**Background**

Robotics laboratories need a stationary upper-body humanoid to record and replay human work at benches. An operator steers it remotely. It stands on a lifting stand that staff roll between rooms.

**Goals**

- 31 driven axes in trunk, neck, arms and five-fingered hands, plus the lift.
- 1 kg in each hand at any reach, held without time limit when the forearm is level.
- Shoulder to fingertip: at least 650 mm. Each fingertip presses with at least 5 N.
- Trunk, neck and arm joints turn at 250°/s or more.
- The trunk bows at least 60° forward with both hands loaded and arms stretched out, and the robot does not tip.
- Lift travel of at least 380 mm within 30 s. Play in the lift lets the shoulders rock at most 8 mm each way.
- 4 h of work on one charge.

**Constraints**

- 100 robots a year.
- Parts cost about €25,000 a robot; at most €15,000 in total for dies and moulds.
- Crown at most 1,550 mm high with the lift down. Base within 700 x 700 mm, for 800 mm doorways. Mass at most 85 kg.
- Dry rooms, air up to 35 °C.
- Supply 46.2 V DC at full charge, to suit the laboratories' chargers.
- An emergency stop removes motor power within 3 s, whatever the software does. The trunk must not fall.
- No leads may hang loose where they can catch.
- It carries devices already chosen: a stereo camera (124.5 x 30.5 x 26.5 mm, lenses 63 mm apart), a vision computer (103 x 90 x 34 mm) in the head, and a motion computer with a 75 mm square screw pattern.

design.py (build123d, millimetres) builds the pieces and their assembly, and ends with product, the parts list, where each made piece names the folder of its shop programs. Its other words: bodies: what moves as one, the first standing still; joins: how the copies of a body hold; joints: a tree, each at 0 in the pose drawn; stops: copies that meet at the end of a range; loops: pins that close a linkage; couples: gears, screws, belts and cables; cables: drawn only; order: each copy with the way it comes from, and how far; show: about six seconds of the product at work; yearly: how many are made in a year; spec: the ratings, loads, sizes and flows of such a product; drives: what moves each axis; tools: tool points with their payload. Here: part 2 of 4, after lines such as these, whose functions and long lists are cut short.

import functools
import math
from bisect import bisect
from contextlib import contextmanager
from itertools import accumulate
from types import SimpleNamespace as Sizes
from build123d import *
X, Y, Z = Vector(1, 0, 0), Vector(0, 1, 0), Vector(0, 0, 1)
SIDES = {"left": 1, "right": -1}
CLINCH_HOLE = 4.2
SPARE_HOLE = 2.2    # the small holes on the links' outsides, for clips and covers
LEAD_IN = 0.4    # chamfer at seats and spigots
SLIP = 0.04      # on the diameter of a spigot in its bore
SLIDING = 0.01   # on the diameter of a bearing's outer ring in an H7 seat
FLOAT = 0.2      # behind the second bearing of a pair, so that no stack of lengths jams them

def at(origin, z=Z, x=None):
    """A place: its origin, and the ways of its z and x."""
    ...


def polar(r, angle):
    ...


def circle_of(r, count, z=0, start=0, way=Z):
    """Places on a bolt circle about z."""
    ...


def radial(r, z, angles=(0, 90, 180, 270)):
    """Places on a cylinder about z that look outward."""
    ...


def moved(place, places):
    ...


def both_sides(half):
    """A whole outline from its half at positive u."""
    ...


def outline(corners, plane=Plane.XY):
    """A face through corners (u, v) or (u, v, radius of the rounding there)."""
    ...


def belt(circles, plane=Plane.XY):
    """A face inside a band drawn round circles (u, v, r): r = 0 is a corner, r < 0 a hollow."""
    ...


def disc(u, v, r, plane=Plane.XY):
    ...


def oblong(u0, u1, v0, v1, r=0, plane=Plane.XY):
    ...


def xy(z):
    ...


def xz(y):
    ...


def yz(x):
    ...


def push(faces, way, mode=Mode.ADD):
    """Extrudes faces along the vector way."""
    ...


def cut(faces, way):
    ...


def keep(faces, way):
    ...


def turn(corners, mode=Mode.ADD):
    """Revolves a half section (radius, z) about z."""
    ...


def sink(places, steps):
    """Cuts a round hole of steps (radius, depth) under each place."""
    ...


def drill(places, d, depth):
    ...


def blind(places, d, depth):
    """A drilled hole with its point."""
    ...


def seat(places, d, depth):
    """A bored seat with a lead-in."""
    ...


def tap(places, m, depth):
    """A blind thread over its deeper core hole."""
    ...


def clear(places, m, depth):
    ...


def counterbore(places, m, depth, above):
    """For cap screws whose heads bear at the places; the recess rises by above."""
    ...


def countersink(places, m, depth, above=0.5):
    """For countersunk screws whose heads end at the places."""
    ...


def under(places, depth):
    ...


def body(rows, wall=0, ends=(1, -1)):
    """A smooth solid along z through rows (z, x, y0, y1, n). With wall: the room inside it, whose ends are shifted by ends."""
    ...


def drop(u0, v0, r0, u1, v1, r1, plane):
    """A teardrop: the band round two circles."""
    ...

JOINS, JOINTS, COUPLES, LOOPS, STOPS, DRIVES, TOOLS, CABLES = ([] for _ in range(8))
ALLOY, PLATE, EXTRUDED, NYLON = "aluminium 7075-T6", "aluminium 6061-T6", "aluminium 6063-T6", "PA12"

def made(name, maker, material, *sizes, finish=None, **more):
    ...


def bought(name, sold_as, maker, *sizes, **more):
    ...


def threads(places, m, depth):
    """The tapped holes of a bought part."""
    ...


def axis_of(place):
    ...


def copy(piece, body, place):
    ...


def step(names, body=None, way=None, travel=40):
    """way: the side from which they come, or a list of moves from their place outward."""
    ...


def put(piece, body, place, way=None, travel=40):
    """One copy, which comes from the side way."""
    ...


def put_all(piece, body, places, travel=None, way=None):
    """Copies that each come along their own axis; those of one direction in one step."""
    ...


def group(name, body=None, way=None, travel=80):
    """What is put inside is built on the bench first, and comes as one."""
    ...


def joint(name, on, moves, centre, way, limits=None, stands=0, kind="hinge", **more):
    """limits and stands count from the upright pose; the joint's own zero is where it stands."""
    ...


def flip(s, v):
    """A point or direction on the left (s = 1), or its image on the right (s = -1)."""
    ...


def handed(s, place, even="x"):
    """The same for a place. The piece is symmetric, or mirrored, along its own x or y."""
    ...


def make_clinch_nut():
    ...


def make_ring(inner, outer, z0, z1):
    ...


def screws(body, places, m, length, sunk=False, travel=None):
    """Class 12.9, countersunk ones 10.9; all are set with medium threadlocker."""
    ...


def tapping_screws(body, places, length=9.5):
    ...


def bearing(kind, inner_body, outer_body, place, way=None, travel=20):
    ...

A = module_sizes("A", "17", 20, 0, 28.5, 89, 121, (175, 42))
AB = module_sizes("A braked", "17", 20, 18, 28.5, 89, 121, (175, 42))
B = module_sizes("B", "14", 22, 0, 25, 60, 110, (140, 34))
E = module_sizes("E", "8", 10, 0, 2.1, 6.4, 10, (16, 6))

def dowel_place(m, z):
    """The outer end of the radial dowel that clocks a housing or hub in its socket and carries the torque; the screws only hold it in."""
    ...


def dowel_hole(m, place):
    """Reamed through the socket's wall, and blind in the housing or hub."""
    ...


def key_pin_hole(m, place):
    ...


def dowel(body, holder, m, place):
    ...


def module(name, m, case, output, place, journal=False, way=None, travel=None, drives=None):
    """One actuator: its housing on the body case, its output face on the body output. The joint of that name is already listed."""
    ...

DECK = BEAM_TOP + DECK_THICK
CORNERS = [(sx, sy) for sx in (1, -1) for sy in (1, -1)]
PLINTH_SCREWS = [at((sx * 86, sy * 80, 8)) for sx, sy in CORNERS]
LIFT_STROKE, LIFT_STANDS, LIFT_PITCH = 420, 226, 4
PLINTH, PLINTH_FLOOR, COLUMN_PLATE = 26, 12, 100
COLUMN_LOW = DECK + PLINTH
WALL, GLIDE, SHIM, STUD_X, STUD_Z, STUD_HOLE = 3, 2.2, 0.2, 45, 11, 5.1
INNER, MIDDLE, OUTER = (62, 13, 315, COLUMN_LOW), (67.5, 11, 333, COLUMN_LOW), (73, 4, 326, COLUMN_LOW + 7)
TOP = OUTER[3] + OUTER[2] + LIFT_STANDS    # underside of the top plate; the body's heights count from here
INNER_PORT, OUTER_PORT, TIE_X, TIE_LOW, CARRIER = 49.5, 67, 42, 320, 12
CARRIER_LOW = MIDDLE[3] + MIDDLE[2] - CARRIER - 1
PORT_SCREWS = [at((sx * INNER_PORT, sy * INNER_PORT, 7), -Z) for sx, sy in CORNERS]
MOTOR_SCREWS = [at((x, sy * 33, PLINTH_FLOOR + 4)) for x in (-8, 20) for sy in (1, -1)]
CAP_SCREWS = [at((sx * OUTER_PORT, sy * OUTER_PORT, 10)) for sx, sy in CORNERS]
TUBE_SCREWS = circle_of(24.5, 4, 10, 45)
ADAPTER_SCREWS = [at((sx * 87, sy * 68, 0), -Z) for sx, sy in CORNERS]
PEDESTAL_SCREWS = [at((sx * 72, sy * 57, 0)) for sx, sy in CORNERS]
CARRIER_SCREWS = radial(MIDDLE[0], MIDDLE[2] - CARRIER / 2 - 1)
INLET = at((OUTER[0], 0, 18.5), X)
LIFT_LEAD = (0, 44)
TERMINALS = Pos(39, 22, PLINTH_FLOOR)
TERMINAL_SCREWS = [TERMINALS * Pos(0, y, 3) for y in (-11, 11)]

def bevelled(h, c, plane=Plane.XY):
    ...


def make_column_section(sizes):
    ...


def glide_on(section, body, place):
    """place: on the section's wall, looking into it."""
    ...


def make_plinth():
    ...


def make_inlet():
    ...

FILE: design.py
def make_terminal_block():
    """Where the column's cable ends"""
    with BuildPart() as block:
        push(oblong(-5, 5, -14.5, 14.5, 2), Z * 3)
        push(oblong(-5, 5, -7.5, 7.5), Z * 12)
        clear(moved(TERMINALS.inverse(), TERMINAL_SCREWS), 3, 3)
    return block.part


def make_lift_motor():
    """A worm gear motor."""
    with BuildPart() as motor:
        push(oblong(-14, 26, -39, 39, 4, xy(PLINTH_FLOOR)), Z * 4)
        push(oblong(-25, 26, -26, 26, 10, xy(PLINTH_FLOOR)), Z * 40)
        push(disc(-35, PLINTH_FLOOR + 33, 19, xz(-30)), Y * 60)
        clear(MOTOR_SCREWS, 5, 4)
        drill([at((0, 0, PLINTH_FLOOR + 40))], 14.1, 20)
    return motor.part


def make_lift_shaft():
    with BuildPart() as shaft:
        push(disc(0, 0, 7, xy(PLINTH_FLOOR + 20)), Z * 21)
        push(oblong(-4, 4, -4, 4, 0, xy(PLINTH_FLOOR + 41)), Z * 16)
    return shaft.part


def make_lift_screw():
    low, stop = DECK + PLINTH_FLOOR + 41, TIE_LOW + 22 + LIFT_STROKE / 2
    with BuildPart() as screw:
        turn([(0, low), (10, low), (10, low + 20), (8, low + 20), (8, stop), (10, stop), (10, stop + 8), (0, stop + 8)])
        cut(oblong(-3.99, 3.99, -3.99, 3.99, 0, xy(low)), Z * 17)
    return screw.part


def make_stage_nut():
    with BuildPart() as nut:
        push(belt([(-TIE_X, 0, 8), (0, 0, 18), (TIE_X, 0, 8), (0, 0.01, 18)], xy(TIE_LOW - 8)), Z * 8)
        push(disc(0, 0, 10.15, xy(TIE_LOW)), Z * 22)
        drill([at((0, 0, TIE_LOW + 22))], 16.1, 30)
        clear([at((x, 0, TIE_LOW)) for x in (-TIE_X, TIE_X)], 6, 8)
    return nut.part


def make_stage_screw():
    low, stop = TIE_LOW + 0.05, TIE_LOW + 32 + LIFT_STROKE / 2
    with BuildPart() as screw:
        turn([(10.2, low), (14, low), (14, stop), (16, stop), (16, stop + 8), (10.2, stop + 8)])
    return screw.part


def make_push_tube():
    top = OUTER[3] + OUTER[2]
    with BuildPart() as tube:
        turn([(14.05, TIE_LOW + 2), (19, TIE_LOW + 2), (19, top - 10), (30, top - 10), (30, top), (16.2, top), (16.2, TIE_LOW + 32), (14.05, TIE_LOW + 32)])
        drill(moved(Pos(0, 0, top - 10), TUBE_SCREWS), 5, 10)
    return tube.part


def make_tie_rod():
    with BuildPart() as rod:
        push(disc(0, 0, 6), Z * (CARRIER_LOW - TIE_LOW))
        tap([at((0, 0, 0), -Z), at((0, 0, CARRIER_LOW - TIE_LOW))], 6, 15)
    return rod.part


def make_stage_carrier():
    """It touches the section only on a land at the middle of each wall, where the wall gives; elsewhere it stands 2 mm clear."""
    h = MIDDLE[0] - WALL - 0.05
    side = [(h - 2, 12 - h), (h - 2, -24, 10), (h, -10, 10), (h, 10, 10), (h - 2, 24, 10), (h - 2, h - 12)]
    with BuildPart() as plate:
        push(outline([(*tuple(Vector(*c[:2]).rotate(Axis.Z, 90 * k))[:2], *c[2:]) for k in range(4) for c in side]), Z * CARRIER)
        drill([at((0, 0, CARRIER))], 62, CARRIER)
        drill([at((*LIFT_LEAD, CARRIER))], 14, CARRIER)
        counterbore([at((x, 0, 5)) for x in (-TIE_X, TIE_X)], 6, 5, 7)
        tap(radial(h, CARRIER / 2), 4, 9)
    return plate.part


def make_top_plate():
    with BuildPart() as plate:
        push(bevelled(COLUMN_PLATE, 8), Z * 10)
        countersink(CAP_SCREWS + TUBE_SCREWS, 5, 10)
        countersink(ADAPTER_SCREWS, 6, 10)
        drill([at((*LIFT_LEAD, 10))], 14, 10)
    return plate.part


def make_adapter():
    h = COLUMN_PLATE
    notch = [(h, -h + 8), (h, -46, 3), (h - 20, -38, 10), (h - 20, 38, 10), (h, 46, 3), (h, h - 8)]
    with BuildPart() as plate:
        push(outline([(*tuple(Vector(*c[:2]).rotate(Axis.Z, 90 * k))[:2], *c[2:]) for k in range(4) for c in notch]), Z * 15)
        cut(oblong(-52, 52, -55, 55, 20), Z * 15)
        drill(ADAPTER_SCREWS, 6, 15)
        drill(moved(Pos(0, 0, 15), PEDESTAL_SCREWS), 8, 15)
    return plate.part


def column():
    half, base, sold = LIFT_STANDS / 2, Pos(0, 0, DECK), "telescopic lead screw set Tr16x4 and Tr28x4, stroke 420"
    up, mid, top = Pos(0, 0, LIFT_STANDS), Pos(0, 0, half), Pos(0, 0, TOP)
    joint("lift", "stand", "column top", (0, 0, TOP), Z, (-LIFT_STANDS, LIFT_STROKE - LIFT_STANDS), kind="slide")
    joint("lift stage", "stand", "column stage", (0, 0, COLUMN_LOW + half), Z, (-half, LIFT_STROKE / 2 - half), kind="slide")
    joint("lift screw", "stand", "lift screw", (0, 0, DECK + 40), Z)
    joint("stage screw", "column stage", "stage screw", (0, 0, TIE_LOW + half), Z)
    turned_in = Rot(180, 0, 0)
    with group("column", "stand", Z):
        with group("inner section"):
            inner = put(made("Inner section", make_column_section, EXTRUDED, INNER), "stand", Pos(0, 0, INNER[3]))
            for p in radial(INNER[0], INNER[3] + INNER[2] - STUD_Z):
                glide_on(inner, "stand", p * turned_in)
        with group("middle section", "stand", -Z, 330):
            middle = put(made("Middle section", make_column_section, EXTRUDED, MIDDLE), "column stage", mid * Pos(0, 0, MIDDLE[3]))
            for p in radial(MIDDLE[0] - WALL, MIDDLE[3] + STUD_Z):
                glide_on(middle, "column stage", mid * p)
            for p in radial(MIDDLE[0], MIDDLE[3] + MIDDLE[2] - STUD_Z - 14):
                glide_on(middle, "column stage", mid * p * turned_in)
        with group("lift spindle", "stand", Z, 560):
            steel = dict(material="steel", finish="steel")
            screw, nut, stage, tube = step([copy(bought("Lift screw", sold, make_lift_screw, **steel), "lift screw", Pos()),
                                            copy(bought("Stage nut", sold, make_stage_nut, **steel), "column stage", mid),
                                            copy(bought("Stage screw", sold, make_stage_screw, **steel), "stage screw", mid),
                                            copy(bought("Push tube", sold, make_push_tube, threads=threads(moved(Pos(0, 0, OUTER[3] + OUTER[2] - 10), TUBE_SCREWS), 5, 10), **steel), "column top", up)])
            put_all(made("Tie rod", make_tie_rod, PLATE), "column stage", [mid * Pos(x, 0, TIE_LOW) for x in (-TIE_X, TIE_X)], 20)
            screws("column stage", [mid * at((x, 0, TIE_LOW - 8), -Z) for x in (-TIE_X, TIE_X)], 6, 20)
            put(made("Stage carrier", make_stage_carrier, PLATE), "column stage", mid * Pos(0, 0, CARRIER_LOW), Z, 140)
            screws("column stage", [mid * at((x, 0, CARRIER_LOW + 5)) for x in (-TIE_X, TIE_X)], 6, 16)
        screws("column stage", moved(mid * Pos(0, 0, MIDDLE[3]), CARRIER_SCREWS), 4, 10, sunk=True)
        with group("outer section", "stand", -Z, 570):
            outer = put(made("Outer section", make_column_section, EXTRUDED, OUTER), "column top", up * Pos(0, 0, OUTER[3]))
            for p in radial(OUTER[0] - WALL, OUTER[3] + STUD_Z):
                glide_on(outer, "column top", up * p)
        with group("plinth", "stand", -Z, 100):
            plinth = put(made("Plinth", make_plinth, PLATE), "stand", base)
            motor = "worm gear motor 48 V 120 W, 150 rpm, 4 N m (6 at most), self-locking, with thrust bearing, Hall encoder and two geared limit switches"
            case, shaft = step([copy(bought("Lift motor", motor, make_lift_motor, grams=900, material="steel", finish="dark grey paint"), "stand", base),
                                copy(bought("Lift motor shaft", motor, make_lift_shaft, material="steel", finish="steel"), "lift screw", base)], "stand", Z, 30)
            screws("stand", moved(base, MOTOR_SCREWS), 5, 12)
            put(bought("Terminal block", "spring terminal block, 8 poles in two tiers, 160 V 6 A", make_terminal_block, material="PA6", finish="grey plastic"), "stand", base * TERMINALS, Z, 20)
            screws("stand", moved(base, TERMINAL_SCREWS), 3, 10)
            put(bought("Charging socket", "JACK 5.5x2.1", make_inlet, finish="black plastic"), "stand", base * INLET, X, 20)
        screws("stand", moved(base, PORT_SCREWS), 5, 30)
        lid = put(made("Top plate", make_top_plate, PLATE), "column top", top, Z)
        screws("column top", moved(top, CAP_SCREWS), 5, 25, sunk=True)
        screws("column top", moved(top, TUBE_SCREWS), 5, 20, sunk=True)
    screws("stand", moved(base, PLINTH_SCREWS), 8, 25, sunk=True)
    put(made("Adapter plate", make_adapter, PLATE), "column top", top * Pos(0, 0, 10), Z)
    screws("column top", moved(top, ADAPTER_SCREWS), 6, 20, sunk=True)
    JOINS.append([screw, shaft, "press"])
    # The limit switches stop it short of both end stops. Going down, it creeps over the last 25 mm and backs off if its current rises
    # Both screws turn as one, on the set's own spline, and each lifts its stage 4 mm a turn; 1,000 N take 3.8 N m
    COUPLES.extend([{"follows": "stage screw", "drive": "lift", "ratio": -360 / (2 * LIFT_PITCH), "between": [stage, tube], "unit": True},
                    {"follows": "lift screw", "drive": "stage screw", "ratio": 1, "between": [screw, stage], "unit": True},
                    {"follows": "lift stage", "drive": "lift screw", "ratio": -LIFT_PITCH / 360, "between": [nut, screw], "unit": True}])
    STOPS.extend([{"joint": "lift", "at": -LIFT_STANDS, "between": [lid, middle]}, {"joint": "lift", "at": LIFT_STROKE - LIFT_STANDS, "between": [tube, stage]},
                  {"joint": "lift stage", "at": -half, "between": [middle, plinth]}, {"joint": "lift stage", "at": LIFT_STROKE / 2 - half, "between": [nut, screw]}])
    DRIVES.append({"joint": "lift", "by": [case, shaft], "rated": 1000, "peak": 1500, "speed": 20, "brake": True})



POSE = {"waist roll": 0, "waist pitch": -11, "waist yaw": 0, "neck yaw": 24, "neck pitch": 16,
        "left shoulder pitch": 26, "left shoulder roll": 5, "left shoulder yaw": 18, "left elbow": -119, "left forearm yaw": 40, "left wrist pitch": -6, "left wrist roll": 30,
        "right shoulder pitch": 21, "right shoulder roll": 14, "right shoulder yaw": -20, "right elbow": -47, "right forearm yaw": -96, "right wrist pitch": -14, "right wrist roll": -24,
        "left fingers": 75, "left thumb swing": 60, "left thumb bend": 42, "right fingers": 88, "right thumb swing": 38, "right thumb bend": 54}


def axis(name, on, moves, centre, way, limits, s=1):
    """A driven hinge; centre and way are those of the left side."""
    way = Vector(way)
    joint(name, on, moves, flip(s, centre), (way.X, s * way.Y, s * way.Z), limits, POSE[name])


# ---------------------------------------------------------------- support and output caps

# spigot radius, its length to the bearing, flange radius and thickness, screw circle, screw size and length
CAPS = {"17": (20, 10, 29, 3, 24.5, 3, 10), "14": (15, 9, 29, 3, 25, 3, 8), "8": (10, 4.5, 14.5, 1.5, 12.2, 2, 6)}


def cap_holes(m, z=0):
    return circle_of(CAPS[m.size][4], 4, z, 0 if m.seal else 45)


def make_support_cap(m):
    """Goes through a fork's ear and holds the support bearing; z = 0 is the ear's outer face."""
    r, ear, rim, thick, _, screw, _ = CAPS[m.size]
    low, r, c, eye = -ear - m.wide - 0.5, r - SLIP / 2, LEAD_IN, max(m.tube - 1, 3.25)
    fit = m.fit if m.seal else m.seat + SLIDING / 2    # size 8: H7, in which the outer ring floats
    with BuildPart() as cap:
        turn([(eye, thick), (rim - 0.8, thick), (rim, thick - 0.8), (rim, 0), (r, 0), (r, low + c), (r - c, low), (fit + c, low), (fit, low + c),
              (fit, low + m.wide + FLOAT), (m.seat - 1.5, low + m.wide + FLOAT), (m.seat - 1.5, 0), (eye, 0)])
        countersink(cap_holes(m, thick), screw, thick)
        if m.size == "14":
            drill(moved(Rot(0, 0, 45), cap_holes(m, thick)), SPARE_HOLE, thick)
    return cap.part


def support(name, m, case, fork, place, cover):
    """The support bearing on the cover of the module at place, in its cap."""
    _, ear, _, thick, _, screw, length = CAPS[m.size]
    face = place * at((0, 0, -m.length - 1 - m.wide - ear), -Z)
    piece = made(f"Support cap {m.size}", make_support_cap, ALLOY, m)
    if m.seal:
        with group(name + " support", fork, axis_of(face), 30):
            cap = put(piece, fork, face)
            inner, outer = bearing(m.bearing, case, fork, face * Pos(0, 0, -ear - m.wide - 0.5), -axis_of(face))
        JOINS.extend([[outer, cap, "press"], [inner, cover, "press"]])
    else:    # size 8 brings its bearing on the cover, and the cap slides over it
        put(piece, fork, face, axis_of(face), 30)
    screws(fork, moved(face, cap_holes(m, thick)), screw, length, sunk=True)


# ---------------------------------------------------------------- waist; heights above the column's top

PEDESTAL, ROLL_H, PITCH_H, YAW_H = 40, 102, 186, 237
WAIST_FACE, CHEEK_OUT, PLATE_OUT, EAR_OUT = 47.5, 65, 80, 57
YOKE_EAR, CHEEK_GRIP = EAR_OUT - WAIST_FACE, 12
VEE = [(53, 89), (42, 76), (31, 63), (20, 50)]
VEE_SCREWS = [at((s * x, -PLATE_OUT + 5.5, h), -Y) for x, h in VEE for s in (1, -1)]
BASE_SCREWS = moved(Pos(0, 0, PEDESTAL - 8.5), PEDESTAL_SCREWS)
FOOT_SCREWS = [at((s * 41, -(CHEEK_OUT + PLATE_OUT) / 2, PEDESTAL - 6), -Z) for s in (1, -1)]
SHIELD_SCREWS = [at((s * 22, -CHEEK_OUT - 3, ROLL_H - 14), -Y) for s in (1, -1)]
ROLL_PLACE, PITCH_PLACE = at((0, WAIST_FACE, ROLL_H), Y, X), at((WAIST_FACE, 0, PITCH_H), X, Y)
YAW_PLACE = at((0, 0, YAW_H), -Z)
ROLL_SCREWS = moved(ROLL_PLACE, radial(39, -AB.side_at, (0, 45, 135, 180)))
PITCH_SCREWS = moved(PITCH_PLACE, radial(40, -AB.side_at, (0, 45, 135, 180)))
ROLL_DOWEL, PITCH_DOWEL, YAW_DOWEL = (place * dowel_place(A, -A.side_at) for place in (ROLL_PLACE, PITCH_PLACE, YAW_PLACE))
EAR_COVER_SCREWS = [at((EAR_OUT + 4, y, PITCH_H + 38), X) for y in (-30, 30)]
BACK = Rot(0, 0, 180)


def make_pedestal_base():
    with BuildPart() as base:
        push(bevelled(86, 11, xy(25)), Z * 15)
        cut(oblong(-40, 40, -40, 54, 20, xy(25)), Z * 15)
        counterbore(BASE_SCREWS, 8, 6.5, 8.5)
        counterbore(FOOT_SCREWS + moved(BACK, FOOT_SCREWS), 8, 6, 9)
    return base.part


def make_pedestal_plate():
    half = [(66, PEDESTAL), (66, PEDESTAL + 2), (47, PEDESTAL + 5, 12), (66, 94, 8), (50, 101, 6), (0, 41, 12)]
    with BuildPart() as plate:
        push(outline([*half, *((-c[0], *c[1:]) for c in half[-2::-1])], xz(-CHEEK_OUT)), -Y * (PLATE_OUT - CHEEK_OUT))
        counterbore(VEE_SCREWS, 5, 10, 6)
        tap(under(FOOT_SCREWS, 6), 8, 17)
    return plate.part


def make_roll_cheek(drive):
    """Both kinds are drawn in front; the one on the output is then turned to the back."""
    centre, face = at((0, -WAIST_FACE, ROLL_H), Y, X), at((0, -CHEEK_OUT, ROLL_H), -Y, X)
    with BuildPart() as cheek:
        push(belt([(-20, 50, 8), (20, 50, 8), (52, 88, 8), (0, ROLL_H, 37), (-52, 88, 8)], xz(-WAIST_FACE)), -Y * (CHEEK_OUT - WAIST_FACE))
        tap(under(VEE_SCREWS, PLATE_OUT - 5.5 - CHEEK_OUT), 5, 12)
        if drive:
            push(disc(0, ROLL_H, AB.pilot - SLIP / 2, xz(-WAIST_FACE)), Y * 3)
            counterbore(moved(face, under(AB.out_holes, CHEEK_OUT - WAIST_FACE - CHEEK_GRIP)), AB.out_m, CHEEK_GRIP, 8)
        else:
            push(disc(0, ROLL_H, 21, xz(-WAIST_FACE)), Y * 8)
            seat([centre * Pos(0, 0, 8)], 2 * AB.fit, AB.wide + FLOAT)
            drill([centre * Pos(0, 0, 8)], 2 * AB.seat - 3, AB.wide + 1)
            tap(under(SHIELD_SCREWS, 3), 3, 7)
        drill([face], 14, 24)
    return cheek.part


def make_roll_shield():
    rows = ((49, 7, -12, 12, 2.2), (56, 14, -18, 18, 2.4), (75, 27, -21, 21, 2.6), (92, 33, -21, 21, 2.6), (108, 24, -19, 19, 2.4), (124, 17, -14, 14, 2.2), (131, 7, -7, 7, 2))
    front = xz(-CHEEK_OUT - 30)
    with BuildPart() as shield:
        add(Pos(0, -CHEEK_OUT - 1, 0) * body(rows))
        keep(outline(both_sides([(0, 50, 6), (40, 93), (40, 140)]), xz(-CHEEK_OUT)), -Y * 30)
        cut(drop(0, 82, 13, 0, 106, 7, front), Y * 13)
        drill([at((0, -CHEEK_OUT, ROLL_H - 4), Y)], 20, 7)
        counterbore(SHIELD_SCREWS, 3, 3, 25)
    return shield.part


def make_waist_link():
    band = WAIST_FACE - AB.shoulder
    with BuildPart() as link:
        push(belt([(0, ROLL_H, 39), (band + 9, ROLL_H + 41.5, -9), (band, PITCH_H + 45, 0), (-band, PITCH_H + 45, 0), (-band - 9, ROLL_H + 41.5, -9)], xz(-45)), Y * 90)
        keep(belt([(0, PITCH_H, 40), (-45, PITCH_H - 27, -9), (-36, 50, 0), (band, 50, 0), (band + 9, PITCH_H - 43.5, -9)], yz(-45)), X * 90)
        seat([ROLL_PLACE * Pos(0, 0, -AB.shoulder)], 2 * AB.body, 60)
        seat([PITCH_PLACE * Pos(0, 0, -AB.shoulder)], 2 * AB.body, 2 * band)
        countersink(ROLL_SCREWS + PITCH_SCREWS, AB.side_m, 7)
        dowel_hole(AB, ROLL_DOWEL)
        dowel_hole(AB, PITCH_DOWEL)
    return link.part


def make_waist_yoke():
    roof = PITCH_H + 41
    with BuildPart() as yoke:
        push(belt([(0, PITCH_H, 34), (41, roof - 6, 0), (41, YAW_H, 0), (-41, YAW_H, 0), (-41, roof - 6, 0)], yz(-EAR_OUT)), X * 2 * EAR_OUT)
        cut(outline([(-WAIST_FACE, 100), (WAIST_FACE, 100), (WAIST_FACE, roof), (-WAIST_FACE, roof)], xz(-50)), Y * 100)
        push(disc(0, 0, A.pilot - SLIP / 2, xy(YAW_H)), Z * 3)
        counterbore(moved(YAW_PLACE * Pos(0, 0, 5.5), A.out_holes), A.out_m, 6, 4.5)
        drill([at((0, 0, YAW_H + 3))], 16, 14)
        cut(drop(0, 0, 5, -26, 0, 5, xy(roof)), Z * 5.5)    # cable way
        drive, far = PITCH_PLACE * Pos(0, 0, YOKE_EAR), at((-EAR_OUT, 0, PITCH_H), -X, Y)
        seat([drive, far], 2 * CAPS["17"][0], YOKE_EAR)
        clear(moved(drive, AB.out_holes), AB.out_m, YOKE_EAR)
        drill(moved(far, cap_holes(AB)), 3, YOKE_EAR)
        blind([at((sx * x, -41, YAW_H - 6), -Y) for x in (12, 20) for sx in (1, -1)], SPARE_HOLE, 5)
        drill(under(EAR_COVER_SCREWS + moved(BACK, EAR_COVER_SCREWS), 4), 3, YOKE_EAR)
    return yoke.part


def make_yoke_cap():
    """Passes the yoke's ear and enters the pitch module's pilot, which brings both bearings into line; z = 0 is the ear's outer face"""
    r, pilot, low, c = CAPS["17"][0] - SLIP / 2, AB.pilot - SLIP / 2, -YOKE_EAR - 3, LEAD_IN
    with BuildPart() as cap:
        turn([(14, 3), (29.7, 3), (30.5, 2.2), (30.5, 0), (r, 0), (r, c - YOKE_EAR + FLOAT), (r - c, FLOAT - YOKE_EAR), (pilot, FLOAT - YOKE_EAR), (pilot, low + c), (pilot - c, low), (14, low)])
        clear(moved(Pos(0, 0, 3), AB.out_holes), AB.out_m, 3)
    return cap.part


def make_ear_cover():
    side = [(0, PITCH_H - 2, 34), (37, YAW_H - 7, 5), (-37, YAW_H - 7, 5)]
    with BuildPart() as cover:
        push(belt(side, yz(EAR_OUT)), X * 13)
        fillet(cover.faces().sort_by(Axis.X)[-1].edges(), 4)
        cut(belt([(0, PITCH_H - 2, 31.6), (17, YAW_H - 6, 6), (-17, YAW_H - 6, 6)], yz(EAR_OUT)), X * 9)
        cut(drop(0, PITCH_H - 13, 13, 0, PITCH_H + 14, 15, yz(EAR_OUT + 11)), X * 4)
        cut([drop(s * 22, PITCH_H + 8, 3, s * 24, PITCH_H + 22, 4.5, yz(EAR_OUT + 11)) for s in (1, -1)], X * 4)
        cut(drop(0, YAW_H - 8, 7, 0, YAW_H + 4, 12, yz(EAR_OUT)), X * 14)
        counterbore(EAR_COVER_SCREWS, 3, 4, 12)
    return cover.part


def waist():
    top = Pos(0, 0, TOP)
    axis("waist roll", "column top", "waist link", (0, 0, TOP + ROLL_H), Y, (-16, 16))
    axis("waist pitch", "waist link", "waist yoke", (0, 0, TOP + PITCH_H), X, (-48, 78))
    axis("waist yaw", "waist yoke", "torso", (0, 0, TOP + YAW_H), Z, (-47.5, 47.5))
    with group("pedestal", "column top", Z):
        put(made("Pedestal base", make_pedestal_base, ALLOY), "column top", top)
        put_all(made("Pedestal plate", make_pedestal_plate, ALLOY), "column top", [top, top * BACK], 20)
        screws("column top", moved(top, FOOT_SCREWS + moved(BACK, FOOT_SCREWS)), 8, 20)
    screws("column top", moved(top, BASE_SCREWS), 8, 20)
    with group("waist", "column top", Z, 90):
        link = put(made("Waist link", make_waist_link, ALLOY), "waist link", top)
        roll_cover = module("waist roll", AB, "waist link", "column top", top * ROLL_PLACE, True, Y)
        dowel("waist link", link, AB, top * ROLL_DOWEL)
        screws("waist link", moved(top, ROLL_SCREWS), AB.side_m, 10, sunk=True)
        pitch_cover = module("waist pitch", AB, "waist link", "waist yoke", top * PITCH_PLACE, True, X)
        dowel("waist link", link, AB, top * PITCH_DOWEL)
        screws("waist link", moved(top, PITCH_SCREWS), AB.side_m, 12, sunk=True)
        with group("yoke", "waist yoke", Z, 100):
            put(made("Waist yoke", make_waist_yoke, ALLOY), "waist yoke", top)
            module("waist yaw", A, "torso", "waist yoke", top * YAW_PLACE, False, Z, 15)
            screws("waist yoke", moved(top * YAW_PLACE * Pos(0, 0, 5.5), A.out_holes), A.out_m, 20)
        put(made("Yoke cap", make_yoke_cap, ALLOY), "waist yoke", top * PITCH_PLACE * Pos(0, 0, YOKE_EAR), X, 20)
        support("waist pitch", AB, "waist link", "waist yoke", top * PITCH_PLACE, pitch_cover)
        screws("waist yoke", moved(top * PITCH_PLACE * Pos(0, 0, YOKE_EAR + 3), AB.out_holes), AB.out_m, 25)
        put(made("Drive cheek", make_roll_cheek, ALLOY, True), "column top", top * BACK, Y, 15)
        screws("column top", moved(top * ROLL_PLACE * Pos(0, 0, CHEEK_GRIP), AB.out_holes), AB.out_m, 25)
        with group("bearing cheek", "column top", -Y, 15):
            cheek = put(made("Bearing cheek", make_roll_cheek, ALLOY, False), "column top", top)
            inner, outer = bearing(AB.bearing, "waist link", "column top", top * ROLL_PLACE * Pos(0, 0, -AB.length - 0.5 - AB.wide), Y)
    JOINS.extend([[outer, cheek, "press"], [inner, roll_cover, "press"]])
    screws("column top", moved(top, VEE_SCREWS + moved(BACK, VEE_SCREWS)), 5, 20)
    put(made("Roll shield", make_roll_shield, NYLON), "column top", top, -Y)
    screws("column top", moved(top, SHIELD_SCREWS), 3, 8)
    for place, way in ((top, X), (top * BACK, -X)):
        put(made("Ear cover", make_ear_cover, NYLON), "waist yoke", place, way)
        screws("waist yoke", moved(place, EAR_COVER_SCREWS), 3, 12)


# ---------------------------------------------------------------- torso

SHOULDER_X, SHOULDER_Y, SHOULDER_H, SHOULDER_TILT = 203, 10, 510, 20
PITCH_AXIS = Vector(polar(1, SHOULDER_TILT)[0], 0, polar(1, SHOULDER_TILT)[1])
SHOULDER_FACE, MOUNT_PAD, MOUNT_R, MOUNT_BOLTS = 50, 92, 31, 37    # along the pitch axis from the roll axis; radii
RIB_HALF, RIB_FOOT, RIB_TOP, TOP_THICK = 42, 46, 521, 6
RIB_FRONT, RIB_BACK = SHOULDER_Y - RIB_HALF, SHOULDER_Y + RIB_HALF
BLOCK_LOW, BLOCK_TOP, BATTERY_LOW, BATTERY_TOP, BATTERY_HALF, BATTERY_FRONT = 279, 307, 318, 508, 60, -58
BACK_PLATE, CHEST_HALF, CHEST_WALL, PANEL_HALF, PANEL_FRONT, PANEL_SEAT = 3, 104, 3, 63, -86, -78
BACK_FACE = RIB_BACK + BACK_PLATE
SHOULDER_PLACE = at((SHOULDER_X, SHOULDER_Y, SHOULDER_H), PITCH_AXIS, Y.cross(PITCH_AXIS))
MOUNT_SCREWS = circle_of(MOUNT_BOLTS, 6, 6, 0)
MOUNT_SIDE_SCREWS = radial(MOUNT_R - 0.25, MOUNT_PAD - SHOULDER_FACE - B.side_at, B.side_angles)
MOUNT_DOWEL = dowel_place(B, MOUNT_PAD - SHOULDER_FACE - B.side_at)
YAW_SCREWS = moved(YAW_PLACE, radial(38, -A.side_at, (0, 180, 270)))
RIB_SCREWS = [at((RIB_FOOT + 10, SHOULDER_Y + dy, 294), X) for dy in (-33, 33)]
ROOF_SCREWS = [at((81, SHOULDER_Y + dy, RIB_TOP + TOP_THICK)) for dy in (-25, 25)]
RIB_EDGE, RIB_LIP = [(97, 395), (73, 310)], (77, 514)    # tapped in both edges of a rib

CHEST_SCREWS = [at((s * x, RIB_FRONT - 4, h), -Y) for x, h in RIB_EDGE for s in (1, -1)]
BACK_SCREWS = [at((s * x, BACK_FACE, h), Y) for x, h in (*RIB_EDGE, RIB_LIP) for s in (1, -1)]
BATTERY_SCREWS = [at((s * 48, BACK_FACE, h), Y) for s in (1, -1) for h in (386, 501)]
PC_H, CONTROL_H, CONTROL_SIZE = 444, 349, (126, 62)
PC_SCREWS = [at((sx * 37.5, RIB_BACK, PC_H + sz * 37.5), -Y) for sx, sz in CORNERS]    # VESA 75
CONTROL_HOLES = [(sx * (CONTROL_SIZE[0] / 2 - 4.5), sy * (CONTROL_SIZE[1] / 2 - 4.5)) for sx, sy in CORNERS]
STANDOFF = 8
CONTROL_PLACE = at((0, RIB_BACK + STANDOFF, CONTROL_H), Y, -X)
LID_SCREWS = [at((s * 71.5, BACK_FACE + 4, h), Y) for s in (1, -1) for h in (355, 480)]
PANEL_Y = 106
PANEL_UNITS = {name: at((x, PANEL_Y, 349), Y) for name, x in (("stop", 0), ("power", -28), ("network", 28))}    # on the back
PANEL_SCREWS = [at((s * 55, PANEL_FRONT + 2.5, h), -Y) for s in (1, -1) for h in (323, 449)]
LAMP_GAP = 3.5    # behind the lamp's board, for its socket
LAMP_PLACE = at((0, -44 - LAMP_GAP, 293), -Y, X)
LAMP_BOARD, LAMP_HOLES, LAMP_PLUG = (66, 14), [(s * 27, 0) for s in (1, -1)], 15
NECK_Y, NECK_LOW, NECK_TOP, NECK_FOOT = 5, RIB_TOP + TOP_THICK, 625, 6
NECK_SCREWS = [at((sx * 31, 13 + sy * 20, NECK_LOW + NECK_FOOT)) for sx, sy in CORNERS]
COLLAR_SCREWS = [at((s * 58, SHOULDER_Y, NECK_LOW + 4)) for s in (1, -1)]
CHEST = ((280, 44, -57, 40, 3), (290, 67, -69, 55, 3.4), (312, 88, -79, 66, 3.8), (345, 101, -82, 72, 4.2), (380, 105, -82, 74, 4.2),
         (445, 105, -82, 74, 4.2), (478, 101, -80, 72, 4.2), (503, 93, -74, 66, 4), (521, 80, -56, 55, 3.4))


def pad_point(along, across):
    p = (SHOULDER_PLACE * Pos(-across, 0, -along)).position
    return p.X, p.Z


def make_torso_base():
    front = -44
    with BuildPart() as base:
        push(oblong(-RIB_FOOT, RIB_FOOT, front, RIB_BACK, 3, xy(BLOCK_LOW)), Z * (BATTERY_LOW - BLOCK_LOW))
        cut(oblong(-37, 37, -60, 60, 0, xy(BLOCK_TOP)), Z * 20)
        push(disc(0, 0, 40, xy(YAW_H + A.shoulder)), Z * (BLOCK_LOW - YAW_H - A.shoulder))
        seat([YAW_PLACE * Pos(0, 0, -A.shoulder)], 2 * A.body, BLOCK_TOP - YAW_H - A.shoulder)
        counterbore(YAW_SCREWS, A.side_m, 5, 15)
        dowel_hole(A, YAW_DOWEL)
        tap(under(RIB_SCREWS + [handed(-1, p) for p in RIB_SCREWS], 10), 5, 11)
        tap([LAMP_PLACE * Pos(x, y, -LAMP_GAP) for x, y in LAMP_HOLES], 2.5, 7)
    return base.part


def make_torso_rib():
    """Drawn on the left, about its own middle plane."""
    home, (x, h) = Pos(0, -SHOULDER_Y, 0), pad_point(MOUNT_PAD, 0)
    side = [(RIB_FOOT, 281), (66, 288, 40), (CHEST_HALF, 338, 70), (CHEST_HALF, 414, 10), (*pad_point(MOUNT_PAD, -44), 2), (x - (RIB_TOP - h) * math.tan(math.radians(SHOULDER_TILT)), RIB_TOP, 2),
            (70, RIB_TOP), (70, 507), (90, 507, 8.5), (90, 343, 50), (62, 305, 10), (RIB_FOOT, 305)]
    pad = home * SHOULDER_PLACE * Pos(0, 0, -MOUNT_PAD)
    with BuildPart() as rib:
        push(outline(side, xz(-RIB_HALF)), Y * 2 * RIB_HALF)
        cut([oblong(*sorted((s * 5, s * 29)), low, high, 9, yz(60)) for s in (1, -1) for low, high in ((362, 410), (318, 353))], X * 80)
        seat([pad], 2 * MOUNT_R, 45)
        tap(moved(pad, under(MOUNT_SCREWS, 6)), 4, 9)
        counterbore(moved(home, RIB_SCREWS), 5, 10, 40)
        drill(moved(home, under(ROOF_SCREWS, TOP_THICK)), 4, RIB_TOP - 506)
        tap([at((x, s * RIB_HALF, h), Y * s) for x, h in (*RIB_EDGE, RIB_LIP) for s in (1, -1)], 4, 9)
    return rib.part


def make_torso_roof():
    with BuildPart() as roof:
        push(oblong(-90, 90, RIB_FRONT, RIB_BACK, 5, xy(RIB_TOP)), Z * TOP_THICK)
        drill([at((0, 13, NECK_LOW))], 30, TOP_THICK)
        countersink(ROOF_SCREWS + [handed(-1, p) for p in ROOF_SCREWS], 4, TOP_THICK)
        drill(under(NECK_SCREWS, NECK_FOOT), 4, TOP_THICK)
        drill(under(COLLAR_SCREWS, 4), 3, TOP_THICK)
    return roof.part


def make_shoulder_mount():
    """Holds the pitch module; z = 0 lies on the rib's pad."""
    top, c = MOUNT_PAD - SHOULDER_FACE - B.shoulder, LEAD_IN
    with BuildPart() as mount:
        turn([(B.body + c, top), (32.5, top), (33, top - 0.5), (33, 6), (41.5, 6), (42, 5.5), (42, 0), (MOUNT_R - SLIP / 2, 0), (MOUNT_R - SLIP / 2, -13 + c),
              (MOUNT_R - SLIP / 2 - c, -13), (B.body, -13), (B.body, top - c)])
        clear(MOUNT_SCREWS, 4, 6)
        countersink(MOUNT_SIDE_SCREWS, B.side_m, 5)
        dowel_hole(B, MOUNT_DOWEL)
    return mount.part


def make_battery():
    with BuildPart() as pack:
        push(outline([(RIB_BACK, BATTERY_LOW), (RIB_BACK, BATTERY_TOP), (BATTERY_FRONT + 14, BATTERY_TOP), (BATTERY_FRONT, BATTERY_TOP - 22), (BATTERY_FRONT, BATTERY_LOW)], yz(-BATTERY_HALF)), X * 2 * BATTERY_HALF)
        keep(oblong(-BATTERY_HALF, BATTERY_HALF, BATTERY_FRONT, RIB_BACK, 6, xy(BATTERY_LOW)), Z * 200)
        drill(under(BATTERY_SCREWS, BACK_PLATE), 5, 10)
    return pack.part


def make_back_plate():
    """Flat, as it is cut; its horns are the lifting eyes."""
    half = [(44, 300, 6), (78, 302, 8), (103, 380, 20), (103, 410, 10), (88, 440, 20), (88, 516, 10), (90, 556, 7), (74, 558, 7), (46, 524, 12)]
    flat = lambda places: [at((p.position.X, p.position.Z, BACK_PLATE)) for p in places]
    with BuildPart() as plate:
        push(outline(both_sides(half)), Z * BACK_PLATE)
        cut([drop(s * 72, 531, 4.5, s * 79, 546, 3.5, Plane.XY) for s in (1, -1)], Z * BACK_PLATE)
        cut([oblong(-28, 28, 418, 470, 10), oblong(-30, 30, 305, 316, 5)], Z * BACK_PLATE)
        cut([oblong(*sorted((s * 63, s * 78)), 405, 465, 7) for s in (1, -1)], Z * BACK_PLATE)
        clear(flat(BACK_SCREWS), 4, BACK_PLATE)
        clear(flat(BATTERY_SCREWS), 5, BACK_PLATE)
        countersink(flat(PC_SCREWS), 3, BACK_PLATE)
        drill(flat(LID_SCREWS + [CONTROL_PLACE * Pos(*p) for p in CONTROL_HOLES]), CLINCH_HOLE, BACK_PLATE)
    return plate.part


def make_computer():
    with BuildPart() as pc:
        push(oblong(-58.5, 58.5, PC_H - 51, PC_H + 51, 10, xz(BACK_FACE)), Y * 37)
        cut([oblong(x - 1.5, x + 1.5, PC_H - 30, PC_H + 30, 0, xz(BACK_FACE + 35)) for x in range(-42, 43, 12)], Y * 2)
        drill(under(PC_SCREWS, BACK_PLATE), 3, 7)
    return pc.part


def make_flat_board(size, holes, d):
    with BuildPart() as board:
        push(oblong(-size[0] / 2, size[0] / 2, -size[1] / 2, size[1] / 2, 2), Z * 1.6)
        drill([at((*p, 1.6)) for p in holes], d, 1.6)
    return board.part


def make_back_cover():
    """It swells over the control board, so that the leads have room to turn behind their plugs."""
    rows = ((304, 52, 12, 92, 3.5), (314, 70, 4, 102, 4.5), (340, 80, 0, 107, 6), (375, 80, 0, 107, 6), (420, 80, 8, 99, 6), (490, 80, 8, 99, 6), (508, 74, 12, 96, 5), (522, 58, 20, 86, 4))
    with BuildPart() as cover:
        add(body(rows))
        add(body(rows, 2.5, (2.5, -2.5)), mode=Mode.SUBTRACT)
        push([disc(p.position.X, p.position.Z, 6.5, xz(BACK_FACE)) for p in LID_SCREWS], Y * 29)
        push(belt([(*tuple(PANEL_UNITS[n].position)[::2], 14) for n in ("power", "network")], xz(PANEL_Y - 3)), Y * 6)
        keep(oblong(-90, 90, 300, 530, 0, xz(BACK_FACE)), Y * 60)
        drill(under(PANEL_UNITS.values(), -3), 16.4, 8)
        cut([drop(x, 410, 3.5, x, 485, 3.5, xz(90)) for x in range(-42, 43, 14)], Y * 12)
        counterbore(LID_SCREWS, 3, 4, 45)
    return cover.part


def make_panel_unit(kind):
    """For a 16 mm panel hole."""
    front = {"stop": [(10, 6), (6, 6), (6, 11), (15, 11), (15, 17, 4), (0, 19)], "power": [(9, 4.5), (6.5, 4.5), (6.5, 4), (0, 4)], "network": [(10, 5), (6, 5), (6, -5), (4, -5), (4, 3), (0, 3)]}[kind]
    with BuildPart() as unit:
        turn([(0, -19), (7.3, -19), (7.3, -12), (8, -12), (8, 3), (10, 3), *front])
    return unit.part


def make_chest():
    front = xz(-95)
    with BuildPart() as chest:
        add(body(CHEST))
        with BuildPart(mode=Mode.SUBTRACT):
            add(body(CHEST, CHEST_WALL, (-1, 1)))
            cut(oblong(-120, 120, 270, 530, 0, xz(PANEL_SEAT + 3.5)), -Y * 20)
            cut([drop(s * x, h, 5.5, s * (x + 14), h - 12 * (x < 90), 5.5, xz(RIB_FRONT + 1)) for x, h in RIB_EDGE for s in (1, -1)], -Y * 13)
            cut([disc(p.position.X, p.position.Z, 4.5, xz(PANEL_SEAT + 9)) for p in PANEL_SCREWS], -Y * 9)
        keep(oblong(-120, 120, 270, 530, 0, xz(RIB_FRONT)), Y * (PANEL_SEAT - RIB_FRONT))
        cut(oblong(-46, 46, 335, 480, 12, front), Y * 30)
        cut(outline(both_sides([(48, 270), (44, 301, 6)]), front), Y * 65)
        for s in (1, -1):
            cut([drop(s * 78, 436, 6.5, s * 77, 416, 4.5, front), drop(s * 77, 398, 3.6, s * 77, 382, 3.8, front), drop(s * 77, 362, 3.5, s * 79, 339, 6.5, front),
                 drop(s * 76, 478, 3.5, s * 77, 468, 4, front), drop(s * 59, 511, 4.5, s * 58, 505, 2.5, front)], Y * 48)
            cut([drop(-57, 404, 8, -57, 362, 8, yz(s * 86)), drop(-49, 448, 7, -51, 438, 5, yz(s * 88)), drop(-47, 338, 6, -49, 326, 4, yz(s * 82))], X * s * 30)
        counterbore(CHEST_SCREWS, 4, 4, 50)
        drill(under(PANEL_SCREWS, 5.5), 2.2, 8)
    return chest.part


def make_chest_panel():
    face, deep = xz(PANEL_FRONT - 1), Y * 4
    side = [(PANEL_SEAT, 306), (PANEL_SEAT, 502), (PANEL_SEAT - 2.5, 502), (PANEL_FRONT, 470, 90), (PANEL_FRONT, 316, 10), (PANEL_SEAT - 4, 306)]
    with BuildPart() as panel:
        push(outline(side, yz(-PANEL_HALF)), X * 2 * PANEL_HALF)
        keep(outline(both_sides([(PANEL_HALF, 306, 6), (PANEL_HALF, 502, 20)]), face), Y * 30)
        cut(drop(0, 352, 21, 0, 430, 13.5, face), deep)
        for s in (1, -1):
            cut([belt([(s * 48, 437, 6.5), (s * 47, 411, 7.5), (s * 35, 437, 6.5)], face), belt([(s * 33, 392, 5), (s * 40, 378, 7), (s * 33, 377, 5.5)], face),
                 belt([(s * 48, 359, 6), (s * 48, 331, 6.5), (s * 35, 332, 7.5)], face)], deep)
            cut(drop(s * 44, 464, 8.5, s * 36, 480, 6, face), Y * 12)
        cut(outline(both_sides([(15, 473, 3), (27, 504)]), face) - outline(both_sides([(13.5, 475, 2), (24.8, 505)]), face), Y * 7)
        cut(outline([(-70, 314), (-28, 314), (-14, 321), (14, 321), (28, 314), (70, 314), (70, 312.5), (27, 312.5), (13, 319.5), (-13, 319.5), (-27, 312.5), (-70, 312.5)], face), Y * 2.6)
        brow = Plane((0, PANEL_FRONT + 3.5, 485), x_dir=X, z_dir=(0, *polar(1, 170)))    # shallow beds for the badge and the name plate
        cut(outline(both_sides([(10, -8, 5), (11.5, 9, 3)]), brow), brow.z_dir * 3)
        cut(drop(-16, 462, 3.5, 16, 462, 3.5, face), Y * 1.8)
        counterbore(PANEL_SCREWS, 3, 6, 4)
    return panel.part


def make_lamp_lens():
    with BuildPart() as lens:
        push(outline([(-33, 1.6), (33, 1.6), (33, 7, 2), (0, 16, 90), (-33, 7, 2)], xz(-7)), Y * 14)
        cut(oblong(-22, 22, -5.5, 5.5, 2, xy(1.6)), Z * 4)
        counterbore([at((*p, 5)) for p in LAMP_HOLES], 2.5, 4, 10)
    return lens.part


def make_badge():
    """The pointed shield under the lamp; it also spaces the lamp's board from the torso."""
    with BuildPart() as badge:
        push(outline([(0, 253, 7), (22, 278, 20), (40, 283, 1.5), (40, 285.5), (-40, 285.5), (-40, 283, 1.5), (-22, 278, 20)], xz(-44)), -Y * 9)
        push(oblong(-36, 36, 284, 301, 2, xz(-44)), -Y * LAMP_GAP)
        clear([LAMP_PLACE * Pos(*p) for p in LAMP_HOLES], 2.5, LAMP_GAP)
        cut([oblong(-22, 22, 288, 298, 2, xz(-44)), oblong(LAMP_PLUG - 4, LAMP_PLUG + 4, 295, 302, 0, xz(-44))], -Y * LAMP_GAP)    # for the board's socket and its lead
        drill([at((s * 6, -53, 271), -Y) for s in (1, -1)], 5.5, 2)
    return badge.part


def make_collar():
    """Lies on the roof and rises behind the neck, with a lapel before each shoulder."""
    slope = [(28, 548), (30, 554, 2), (41, 554, 6), (52, 541, 14), (74, 533, 30)]
    with BuildPart() as collar:
        push(outline(both_sides([*slope, (103, 529.5, 10), (117, 500, 8), (104, 463, 7), (90, 470, 6), (93, 503, 8), (80, RIB_TOP + 1, 6)]), xz(RIB_FRONT - 0.5)), -Y * 9)
        add(body(CHEST, -0.6, (0, 0)), mode=Mode.SUBTRACT)
        push(outline(both_sides([*slope, (98, 530, 2), (99, NECK_LOW)]), xz(RIB_FRONT - 5)), Y * (2 * RIB_HALF + 4))
        cut(outline([(-50, 524), (-19, 541, 25), (3, 542, 20), (27, 556), (27, 560), (-50, 560)], yz(-120)), X * 240)
        cut(outline(both_sides([(0, -36, 14), (29, -14, 10), (29, 44, 12)]), xy(NECK_LOW - 5)), Z * 40)
        cut(oblong(-38, 38, -15, 46, 5, xy(NECK_LOW)), Z * (NECK_FOOT + 5))
        cut([drop(s * 102, 496, 7.5, s * 102, 478, 4.5, xz(-50)) for s in (1, -1)] + [drop(s * 92, 522, 3, s * 100, 517, 4, xz(-50)) for s in (1, -1)], Y * 18)
        counterbore(COLLAR_SCREWS, 3, 4, 12)
    return collar.part


def torso():
    top, ribs = Pos(0, 0, TOP), [Pos(0, SHOULDER_Y, TOP) * Rot(0, 0, a) for a in (0, 180)]
    base = put(made("Torso base", make_torso_base, ALLOY), "torso", top, Z, 50)
    dowel("torso", base, A, top * YAW_DOWEL)
    screws("torso", moved(top, YAW_SCREWS), A.side_m, 10)
    for place, s in zip(ribs, SIDES.values()):
        put(made("Torso rib", make_torso_rib, ALLOY), "torso", place, X * s)
        screws("torso", [top * handed(s, p) for p in RIB_SCREWS], 5, 20)
    put(made("Torso roof", make_torso_roof, ALLOY), "torso", top, Z)
    screws("torso", [top * handed(s, p) for p in ROOF_SCREWS for s in (1, -1)], 4, 16, sunk=True)
    with group("back plate", "torso", Y):
        plate = put(made("Back plate", make_back_plate, "aluminium 5052-H32", finish="polished aluminium"), "torso", top * at((0, BACK_FACE, 0), -Y, X))
        posts = put_all(bought("Standoff M3", f"STANDOFF M3x{STANDOFF}", make_ring, 1.5, CLINCH_HOLE / 2, 0, STANDOFF), "torso", [top * CONTROL_PLACE * Pos(*p, -STANDOFF) for p in CONTROL_HOLES], 12, -Y)
        nuts = put_all(bought("Clinch nut M3", "CLINCH M3", make_clinch_nut), "torso", [top * at((p.position.X, RIB_BACK, p.position.Z), -Y) for p in LID_SCREWS], 6)
        JOINS.extend([name, plate, "press"] for name in posts + nuts)
        put(bought("Motion computer", "mini PC, 12 cores, 16 GB, two Ethernet ports, four-channel CAN FD card, 19 V 65 W", make_computer, grams=480, material="aluminium 6061-T6", finish="dark grey paint",
                   threads=threads(under(PC_SCREWS, BACK_PLATE), 3, 7)), "torso", top, Y)
        screws("torso", moved(top, PC_SCREWS), 3, 8, sunk=True)
        put(made("Control board", make_flat_board, "FR4", CONTROL_SIZE, CONTROL_HOLES, 3.2, finish="green plastic"), "torso", top * CONTROL_PLACE, Y)
        screws("torso", [top * CONTROL_PLACE * Pos(*p, 1.6) for p in CONTROL_HOLES], 3, 6)
    screws("torso", moved(top, BACK_SCREWS), 4, 10)
    put(bought("Battery", "protected lithium-ion battery pack 11S, 46.2 V 25 A 1172 Wh, in a case, with management board, fuse and thermistor", make_battery, grams=5600, material="aluminium 6061-T6", finish="black plastic",
               threads=threads(under(BATTERY_SCREWS, BACK_PLATE), 5, 10)), "torso", top, -Y, 130)
    screws("torso", moved(top, BATTERY_SCREWS), 5, 10)
    put(made("Badge", make_badge, NYLON), "torso", top, -Y)
    put(made("Lamp board", make_flat_board, "FR4", LAMP_BOARD, LAMP_HOLES, 2.7, finish="green plastic"), "torso", top * LAMP_PLACE, -Y)
    put(made("Lamp lens", make_lamp_lens, "acrylic", finish="#5560f0 plastic"), "torso", top * LAMP_PLACE, -Y)
    screws("torso", [top * LAMP_PLACE * Pos(*p, 5) for p in LAMP_HOLES], 2.5, 14)
    put(made("Chest cover", make_chest, NYLON), "torso", top, -Y)
    screws("torso", moved(top, CHEST_SCREWS), 4, 10)
    put(made("Chest panel", make_chest_panel, NYLON, finish="#2a2a2c plastic"), "torso", top, -Y)
    tapping_screws("torso", moved(top, PANEL_SCREWS), 13)
    with group("back cover", "torso", Y):
        put(made("Back cover", make_back_cover, NYLON), "torso", top)
        for kind, name, sold, finish in (("stop", "Stop button", "emergency stop switch 16 mm, two NC contacts, 48 V 2 A", "#c0281e plastic"),
                                         ("power", "Power switch", "latching push switch 16 mm, flush, 48 V 1 A", "black plastic"),
                                         ("network", "Network socket", "Ethernet panel socket M12 X-coded, 16 mm", "black plastic")):
            put(bought(name, sold, make_panel_unit, kind, grams=14, material="PA6", finish=finish,
                       threads=[{"male": True, "d": 16, "pitch": 1, "from": [0, 0, -12], "to": [0, 0, 3]}]), "torso", top * PANEL_UNITS[kind], Y)
        put_all(bought("Ring nut", "ring nut M16x1", make_ring, 8, 10, -6, -3, material="brass C360", finish="zinc steel",
                       threads=[{"male": False, "d": 16, "pitch": 1, "from": [0, 0, -6], "to": [0, 0, -3]}]), "torso", moved(top, PANEL_UNITS.values()), 60, -Y)
    screws("torso", moved(top, LID_SCREWS), 3, 10)


# ---------------------------------------------------------------- neck and head

NECK_FACE, NOD_Y, NOD_H, NOD_FACE, NOD_RANGE = NECK_TOP + E.shoulder, -14, 671, 22, 60
SHELF_LOW, SHELF_THICK, SHELF_HALF = 722, 6, 48
SHELF_TOP, HEAD_SEAM, HEAD_WALL = SHELF_LOW + SHELF_THICK, -22, 3
TURN_PLACE, NOD_PLACE = at((0, NECK_Y, NECK_FACE), Z, -X), at((NOD_FACE, NOD_Y, NOD_H), X, Y)
TURN_SCREWS = moved(TURN_PLACE, radial(18.5, -E.side_at, (0, 90, 180)))
NAPE = NECK_Y + E.rim    # floor of the groove for the head's leads
NOD_SCREWS = moved(NOD_PLACE, radial(18, -E.side_at, (0, 90, 180)))
SHELL_SCREWS = {y: [at((s * (SHELF_HALF + 4.3), y, SHELF_LOW + SHELF_THICK / 2), X * s) for s in (1, -1)] for y in (-45, 25)}
VISION_SCREWS = [at((sx * 36, -5 + sy * 40, SHELF_LOW), -Z) for sx, sy in CORNERS]
CAMERA_H, CAMERA_FRONT, CAMERA, BASELINE = 724, -103, (124.5, 26.5, 30.5), 63
CLAMP_SCREWS = [at((s * 48, CAMERA_FRONT - 2.4, 703), -Y) for s in (1, -1)]
BROW_SCREWS = [at((s * 34, HEAD_SEAM - 3, 788), -Y) for s in (1, -1)]
NECK = ((NECK_LOW + 2, 28, -9, 43, 2.8), (555, 26, -5, 40, 2.6), (578, 24, -5, 35, 2.6), (601, 23, -16, 29, 2.6), (NECK_TOP, 22, -17, 27, 2.4))
HEAD = ((616, 26, -98, -56, 3), (626, 40, -102, -44, 3), (650, 53, -103, -26, 3), (680, 62, -103, 16, 3), (705, 66, -102, 58, 3), (730, 67, -100, 72, 3),
        (765, 66, -88, 72, 2.9), (788, 57, -73, 60, 2.7), (804, 39, -54, 40, 2.4), (813, 13, -27, 8, 2.1))


def make_neck():
    with BuildPart() as neck:
        add(body(NECK))
        push(oblong(-36, 36, -13, 44.5, 6, xy(NECK_LOW)), Z * NECK_FOOT)
        sink([at((0, NECK_Y, NECK_TOP))], [(E.body + 0.2, 0), (E.body + 0.2, 27), (13, 29), (13, 31)])
        add(body(((NECK_LOW - 1, 17, 1, 32, 2.5), (555, 19, 2, 33, 2.5), (578, 16.5, 2, 28, 2.5), (597, 14, -6, 22, 2.2))), mode=Mode.SUBTRACT)
        cut(drop(0, 560, 11, 0, 581, 6, xz(-30)), Y * 80)
        cut(drop(16, 570, 6.5, 9, 594, 5.5, yz(-40)), X * 80)
        cut(oblong(-6.5, 6.5, NAPE, NAPE + 20, 2, xy(575)), Z * (NECK_TOP - 575))    # cable way
        drill([at((s * 8, -12, NECK_LOW + 13), -Y) for s in (1, -1)], 3.4, 8)
        key_pin_hole(E, TURN_PLACE)
        counterbore(TURN_SCREWS, E.side_m, 4, 8)
        counterbore(NECK_SCREWS, 4, NECK_FOOT, 20)
    return neck.part


def make_neck_link():
    ring_end = NOD_FACE - E.shoulder
    with BuildPart() as link:
        push(belt([(NECK_Y - 13, NECK_FACE, 0), (NECK_Y + 13, NECK_FACE, 0), (NECK_Y + 13, NECK_FACE + 5, 0), (NOD_Y + 30, NOD_H - 10, -12), (NOD_Y, NOD_H, 18)], yz(-13)), X * (13 + ring_end))
        push(oblong(-13, 13, NECK_Y - 13, NECK_Y + 13, 0, xy(NECK_FACE)), Z * 5)
        push(disc(0, NECK_Y, E.pilot - SLIP / 2, xy(NECK_FACE)), -Z * 2)
        seat([NOD_PLACE * Pos(0, 0, -E.shoulder)], 2 * E.body, 13 + ring_end)
        counterbore(moved(TURN_PLACE * Pos(0, 0, 2.5), E.out_holes), E.out_m, 3, 50)
        key_pin_hole(E, NOD_PLACE)
        countersink(NOD_SCREWS, E.side_m, 4)
    return link.part


def make_head_bracket():
    far = NOD_FACE - E.length - 1 - E.wide
    root = [(23.5, SHELF_LOW - 4, -4), (28, SHELF_LOW, 0), (28, SHELF_TOP, 0)]
    ear = [(NOD_Y + u, h, r) for u, h, r in both_sides([(0, NOD_H, 15), *root])]
    with BuildPart() as bracket:
        push(oblong(-SHELF_HALF, SHELF_HALF, -58, 48, 10, xy(SHELF_LOW)), Z * SHELF_THICK)
        push(belt(ear, yz(NOD_FACE)), X * 4.5)
        push(belt(ear, yz(far)), -X * 4.5)
        cut([oblong(-18, 18, -48, -12, 7, xy(SHELF_LOW)), oblong(-18, 18, 2, 38, 7, xy(SHELF_LOW))], Z * SHELF_THICK)
        countersink(moved(NOD_PLACE * Pos(0, 0, 4.5), E.out_holes), E.out_m, 4.5)
        drill([NOD_PLACE * Pos(0, 0, 4.5)], 4.2, 4.5)
        face = NOD_PLACE * at((0, 0, far - NOD_FACE - 4.5), -Z)
        seat([face], 2 * CAPS["8"][0], 4.5)
        drill(moved(face, cap_holes(E)), 2, 4.5)
        clear(VISION_SCREWS, 3, SHELF_THICK)
        tap(under([p for pair in SHELL_SCREWS.values() for p in pair], 4.3), 3, 7)
    return bracket.part


def make_vision_computer():
    with BuildPart() as unit:
        push(oblong(-45, 45, -56.5, 46.5, 12, xy(SHELF_TOP)), Z * 12)
        push([oblong(x - 7, x + 7, -56, -38, 0, xy(SHELF_TOP + 12)) for x in (-24, -8, 8, 24)], Z * 14)
        push(oblong(-30, 30, -25, 35, 0, xy(SHELF_TOP + 12)), Z * 8)
        push([oblong(-30, 30, y - 1, y + 1, 0, xy(SHELF_TOP + 20)) for y in range(-24, 35, 6)], Z * 14)
        drill(under(VISION_SCREWS, SHELF_THICK), 3, 7)
    return unit.part


def camera_outline(more, y):
    return oblong(-CAMERA[0] / 2 - more, CAMERA[0] / 2 + more, CAMERA_H - CAMERA[2] / 2 - more, CAMERA_H + CAMERA[2] / 2 + more, 8 + more, xz(y))


def make_camera():
    with BuildPart() as camera:
        push(camera_outline(0, CAMERA_FRONT), Y * CAMERA[1])
        sink([at((s * BASELINE / 2, CAMERA_FRONT, CAMERA_H), -Y) for s in (1, -1)], [(7, 0), (4.5, 2.5), (0, 1.5)])
    return camera.part


def make_camera_clamp():
    """The bar across the face, with the guard over the camera's plug."""
    half, low, high, front = CAMERA[0] / 2 + 4, CAMERA_H - 15, CAMERA_H + 15, CAMERA_FRONT - 4
    with BuildPart() as clamp:
        push(outline([(half, front, 7), (half, CAMERA_FRONT + 8), (half - 3.6, CAMERA_FRONT + 8), (half - 3.6, CAMERA_FRONT), (3.6 - half, CAMERA_FRONT), (3.6 - half, CAMERA_FRONT + 8),
                      (-68, CAMERA_FRONT + 16), (-68, -66), (-88, -66, 6), (-92, front + 9, 9), (-70, front, 12)], xy(low)), Z * (high - low))
        push(oblong(-86, -68, -92, -66, 5, xy(high)), Z * 26)
        cut(oblong(-83, -60, -89, -69, 3, xy(low + 3)), Z * 50)
        push([drop(s * 48, 703, 4.5, s * 48, low + 2, 7, xz(CAMERA_FRONT)) for s in (1, -1)], -Y * 3.4)
        sink([at((s * BASELINE / 2, front, CAMERA_H), -Y) for s in (1, -1)], [(10, 0), (7.5, 2.5), (7.5, 4)])
        cut(belt([(-21, CAMERA_H, 6.5), (0, CAMERA_H - 104.5, -100), (21, CAMERA_H, 6.5), (0, CAMERA_H + 104.5, -100)], xz(front)), Y * 1.2)
        counterbore(CLAMP_SCREWS, 3, 2.4, 4)
    return clamp.part


@functools.cache
def head_shell():
    sides = [p for pair in SHELL_SCREWS.values() for p in pair]
    with BuildPart() as shell:
        add(body(HEAD))
        with BuildPart(mode=Mode.SUBTRACT):
            add(body(HEAD, HEAD_WALL, (HEAD_WALL, -HEAD_WALL)))
            sink(sides, [(5.5, -25), (5.5, 4.25)])
            cut([drop(s * 34, 788, 5, s * 46, 804, 5, xz(HEAD_SEAM - 9)) for s in (1, -1)], Y * 20)
        counterbore(sides, 3, 4.5, 20)
        cut(outline([(-58, 600), (-50, 632, 25), (-24, 676, 30), (20, 700, 40), (90, 706), (90, 600)], yz(-80)), X * 160)
        bowed = Pos(0, NOD_Y, NOD_H) * Rot(-NOD_RANGE, 0, 0) * Pos(0, -NOD_Y, -NOD_H)
        cut(bowed * oblong(-32, 32, -9, 70, 14, xy(540)), axis_of(bowed) * 85)    # the jaw is open underneath, for the neck
    return shell.part


def make_face():
    front = xz(-120)
    with BuildPart() as face:
        add(head_shell())
        keep(oblong(-80, 80, 600, 820, 0, xz(HEAD_SEAM)), -Y * 100)
        push(oblong(-58, 58, 698, 742, 6, xz(CAMERA_FRONT + 0.05)), Y * 30)
        cut(camera_outline(0.25, -120), Y * (120 + CAMERA_FRONT + CAMERA[1]))
        cut([oblong(s * 62 - 9, s * 62 + 9, CAMERA_H - 15.5, CAMERA_H + 15.5, 0, front) for s in (1, -1)], Y * 34)
        cut(outline(both_sides([(30, 648, 20), (53, 668, 20), (52, 696, 10)]), front), Y * 65)
        cut(outline(both_sides([(52, 744, 3), (51, 776, 12), (18, 781, 20)]), front), Y * 75)
        for s in (1, -1):
            cut([disc(s * 24, 629, 6.5, front), drop(s * 22, 796, 5, s * 13, 791, 3.5, front)], Y * 70)
            cut([drop(-48, 758, 6.5, -46, 774, 4, yz(s * 45)), drop(-68, 744, 3, -72, 750, 4.5, yz(s * 45)), drop(-48, 704, 8, -38, 707, 5, yz(s * 45)),
                 drop(-54, 680, 6, -60, 664, 3.5, yz(s * 40)), drop(-68, 650, 5.5, -76, 637, 3.5, yz(s * 32))], X * s * 40)
        drill([at((0, -80, 794), -Y)], SPARE_HOLE, 30)
        counterbore(BROW_SCREWS, 3, 3, 60)
        drill(under(CLAMP_SCREWS, 2.4), 2.2, 10)
    return face.part


def make_skull():
    with BuildPart() as skull:
        add(head_shell())
        keep(oblong(-80, 80, 600, 820, 0, xz(HEAD_SEAM)), Y * 100)
        cut(outline([(-14, 738, 5), (56, 738, 8), (48, 772, 30), (8, 790, 30), (-14, 780, 8)], yz(-80)), X * 160)
        cut([drop(-8, 716, 5, 8, 718, 4, yz(-80)), drop(42, 722, 5, 52, 724, 3, yz(-80))], X * 160)
        cut([drop(x, 730, 4.5, x, 775, 4.5, xz(50)) for x in (-18, 0, 18)], Y * 30)
        drill(under(BROW_SCREWS, 3), 2.2, 9)
    return skull.part
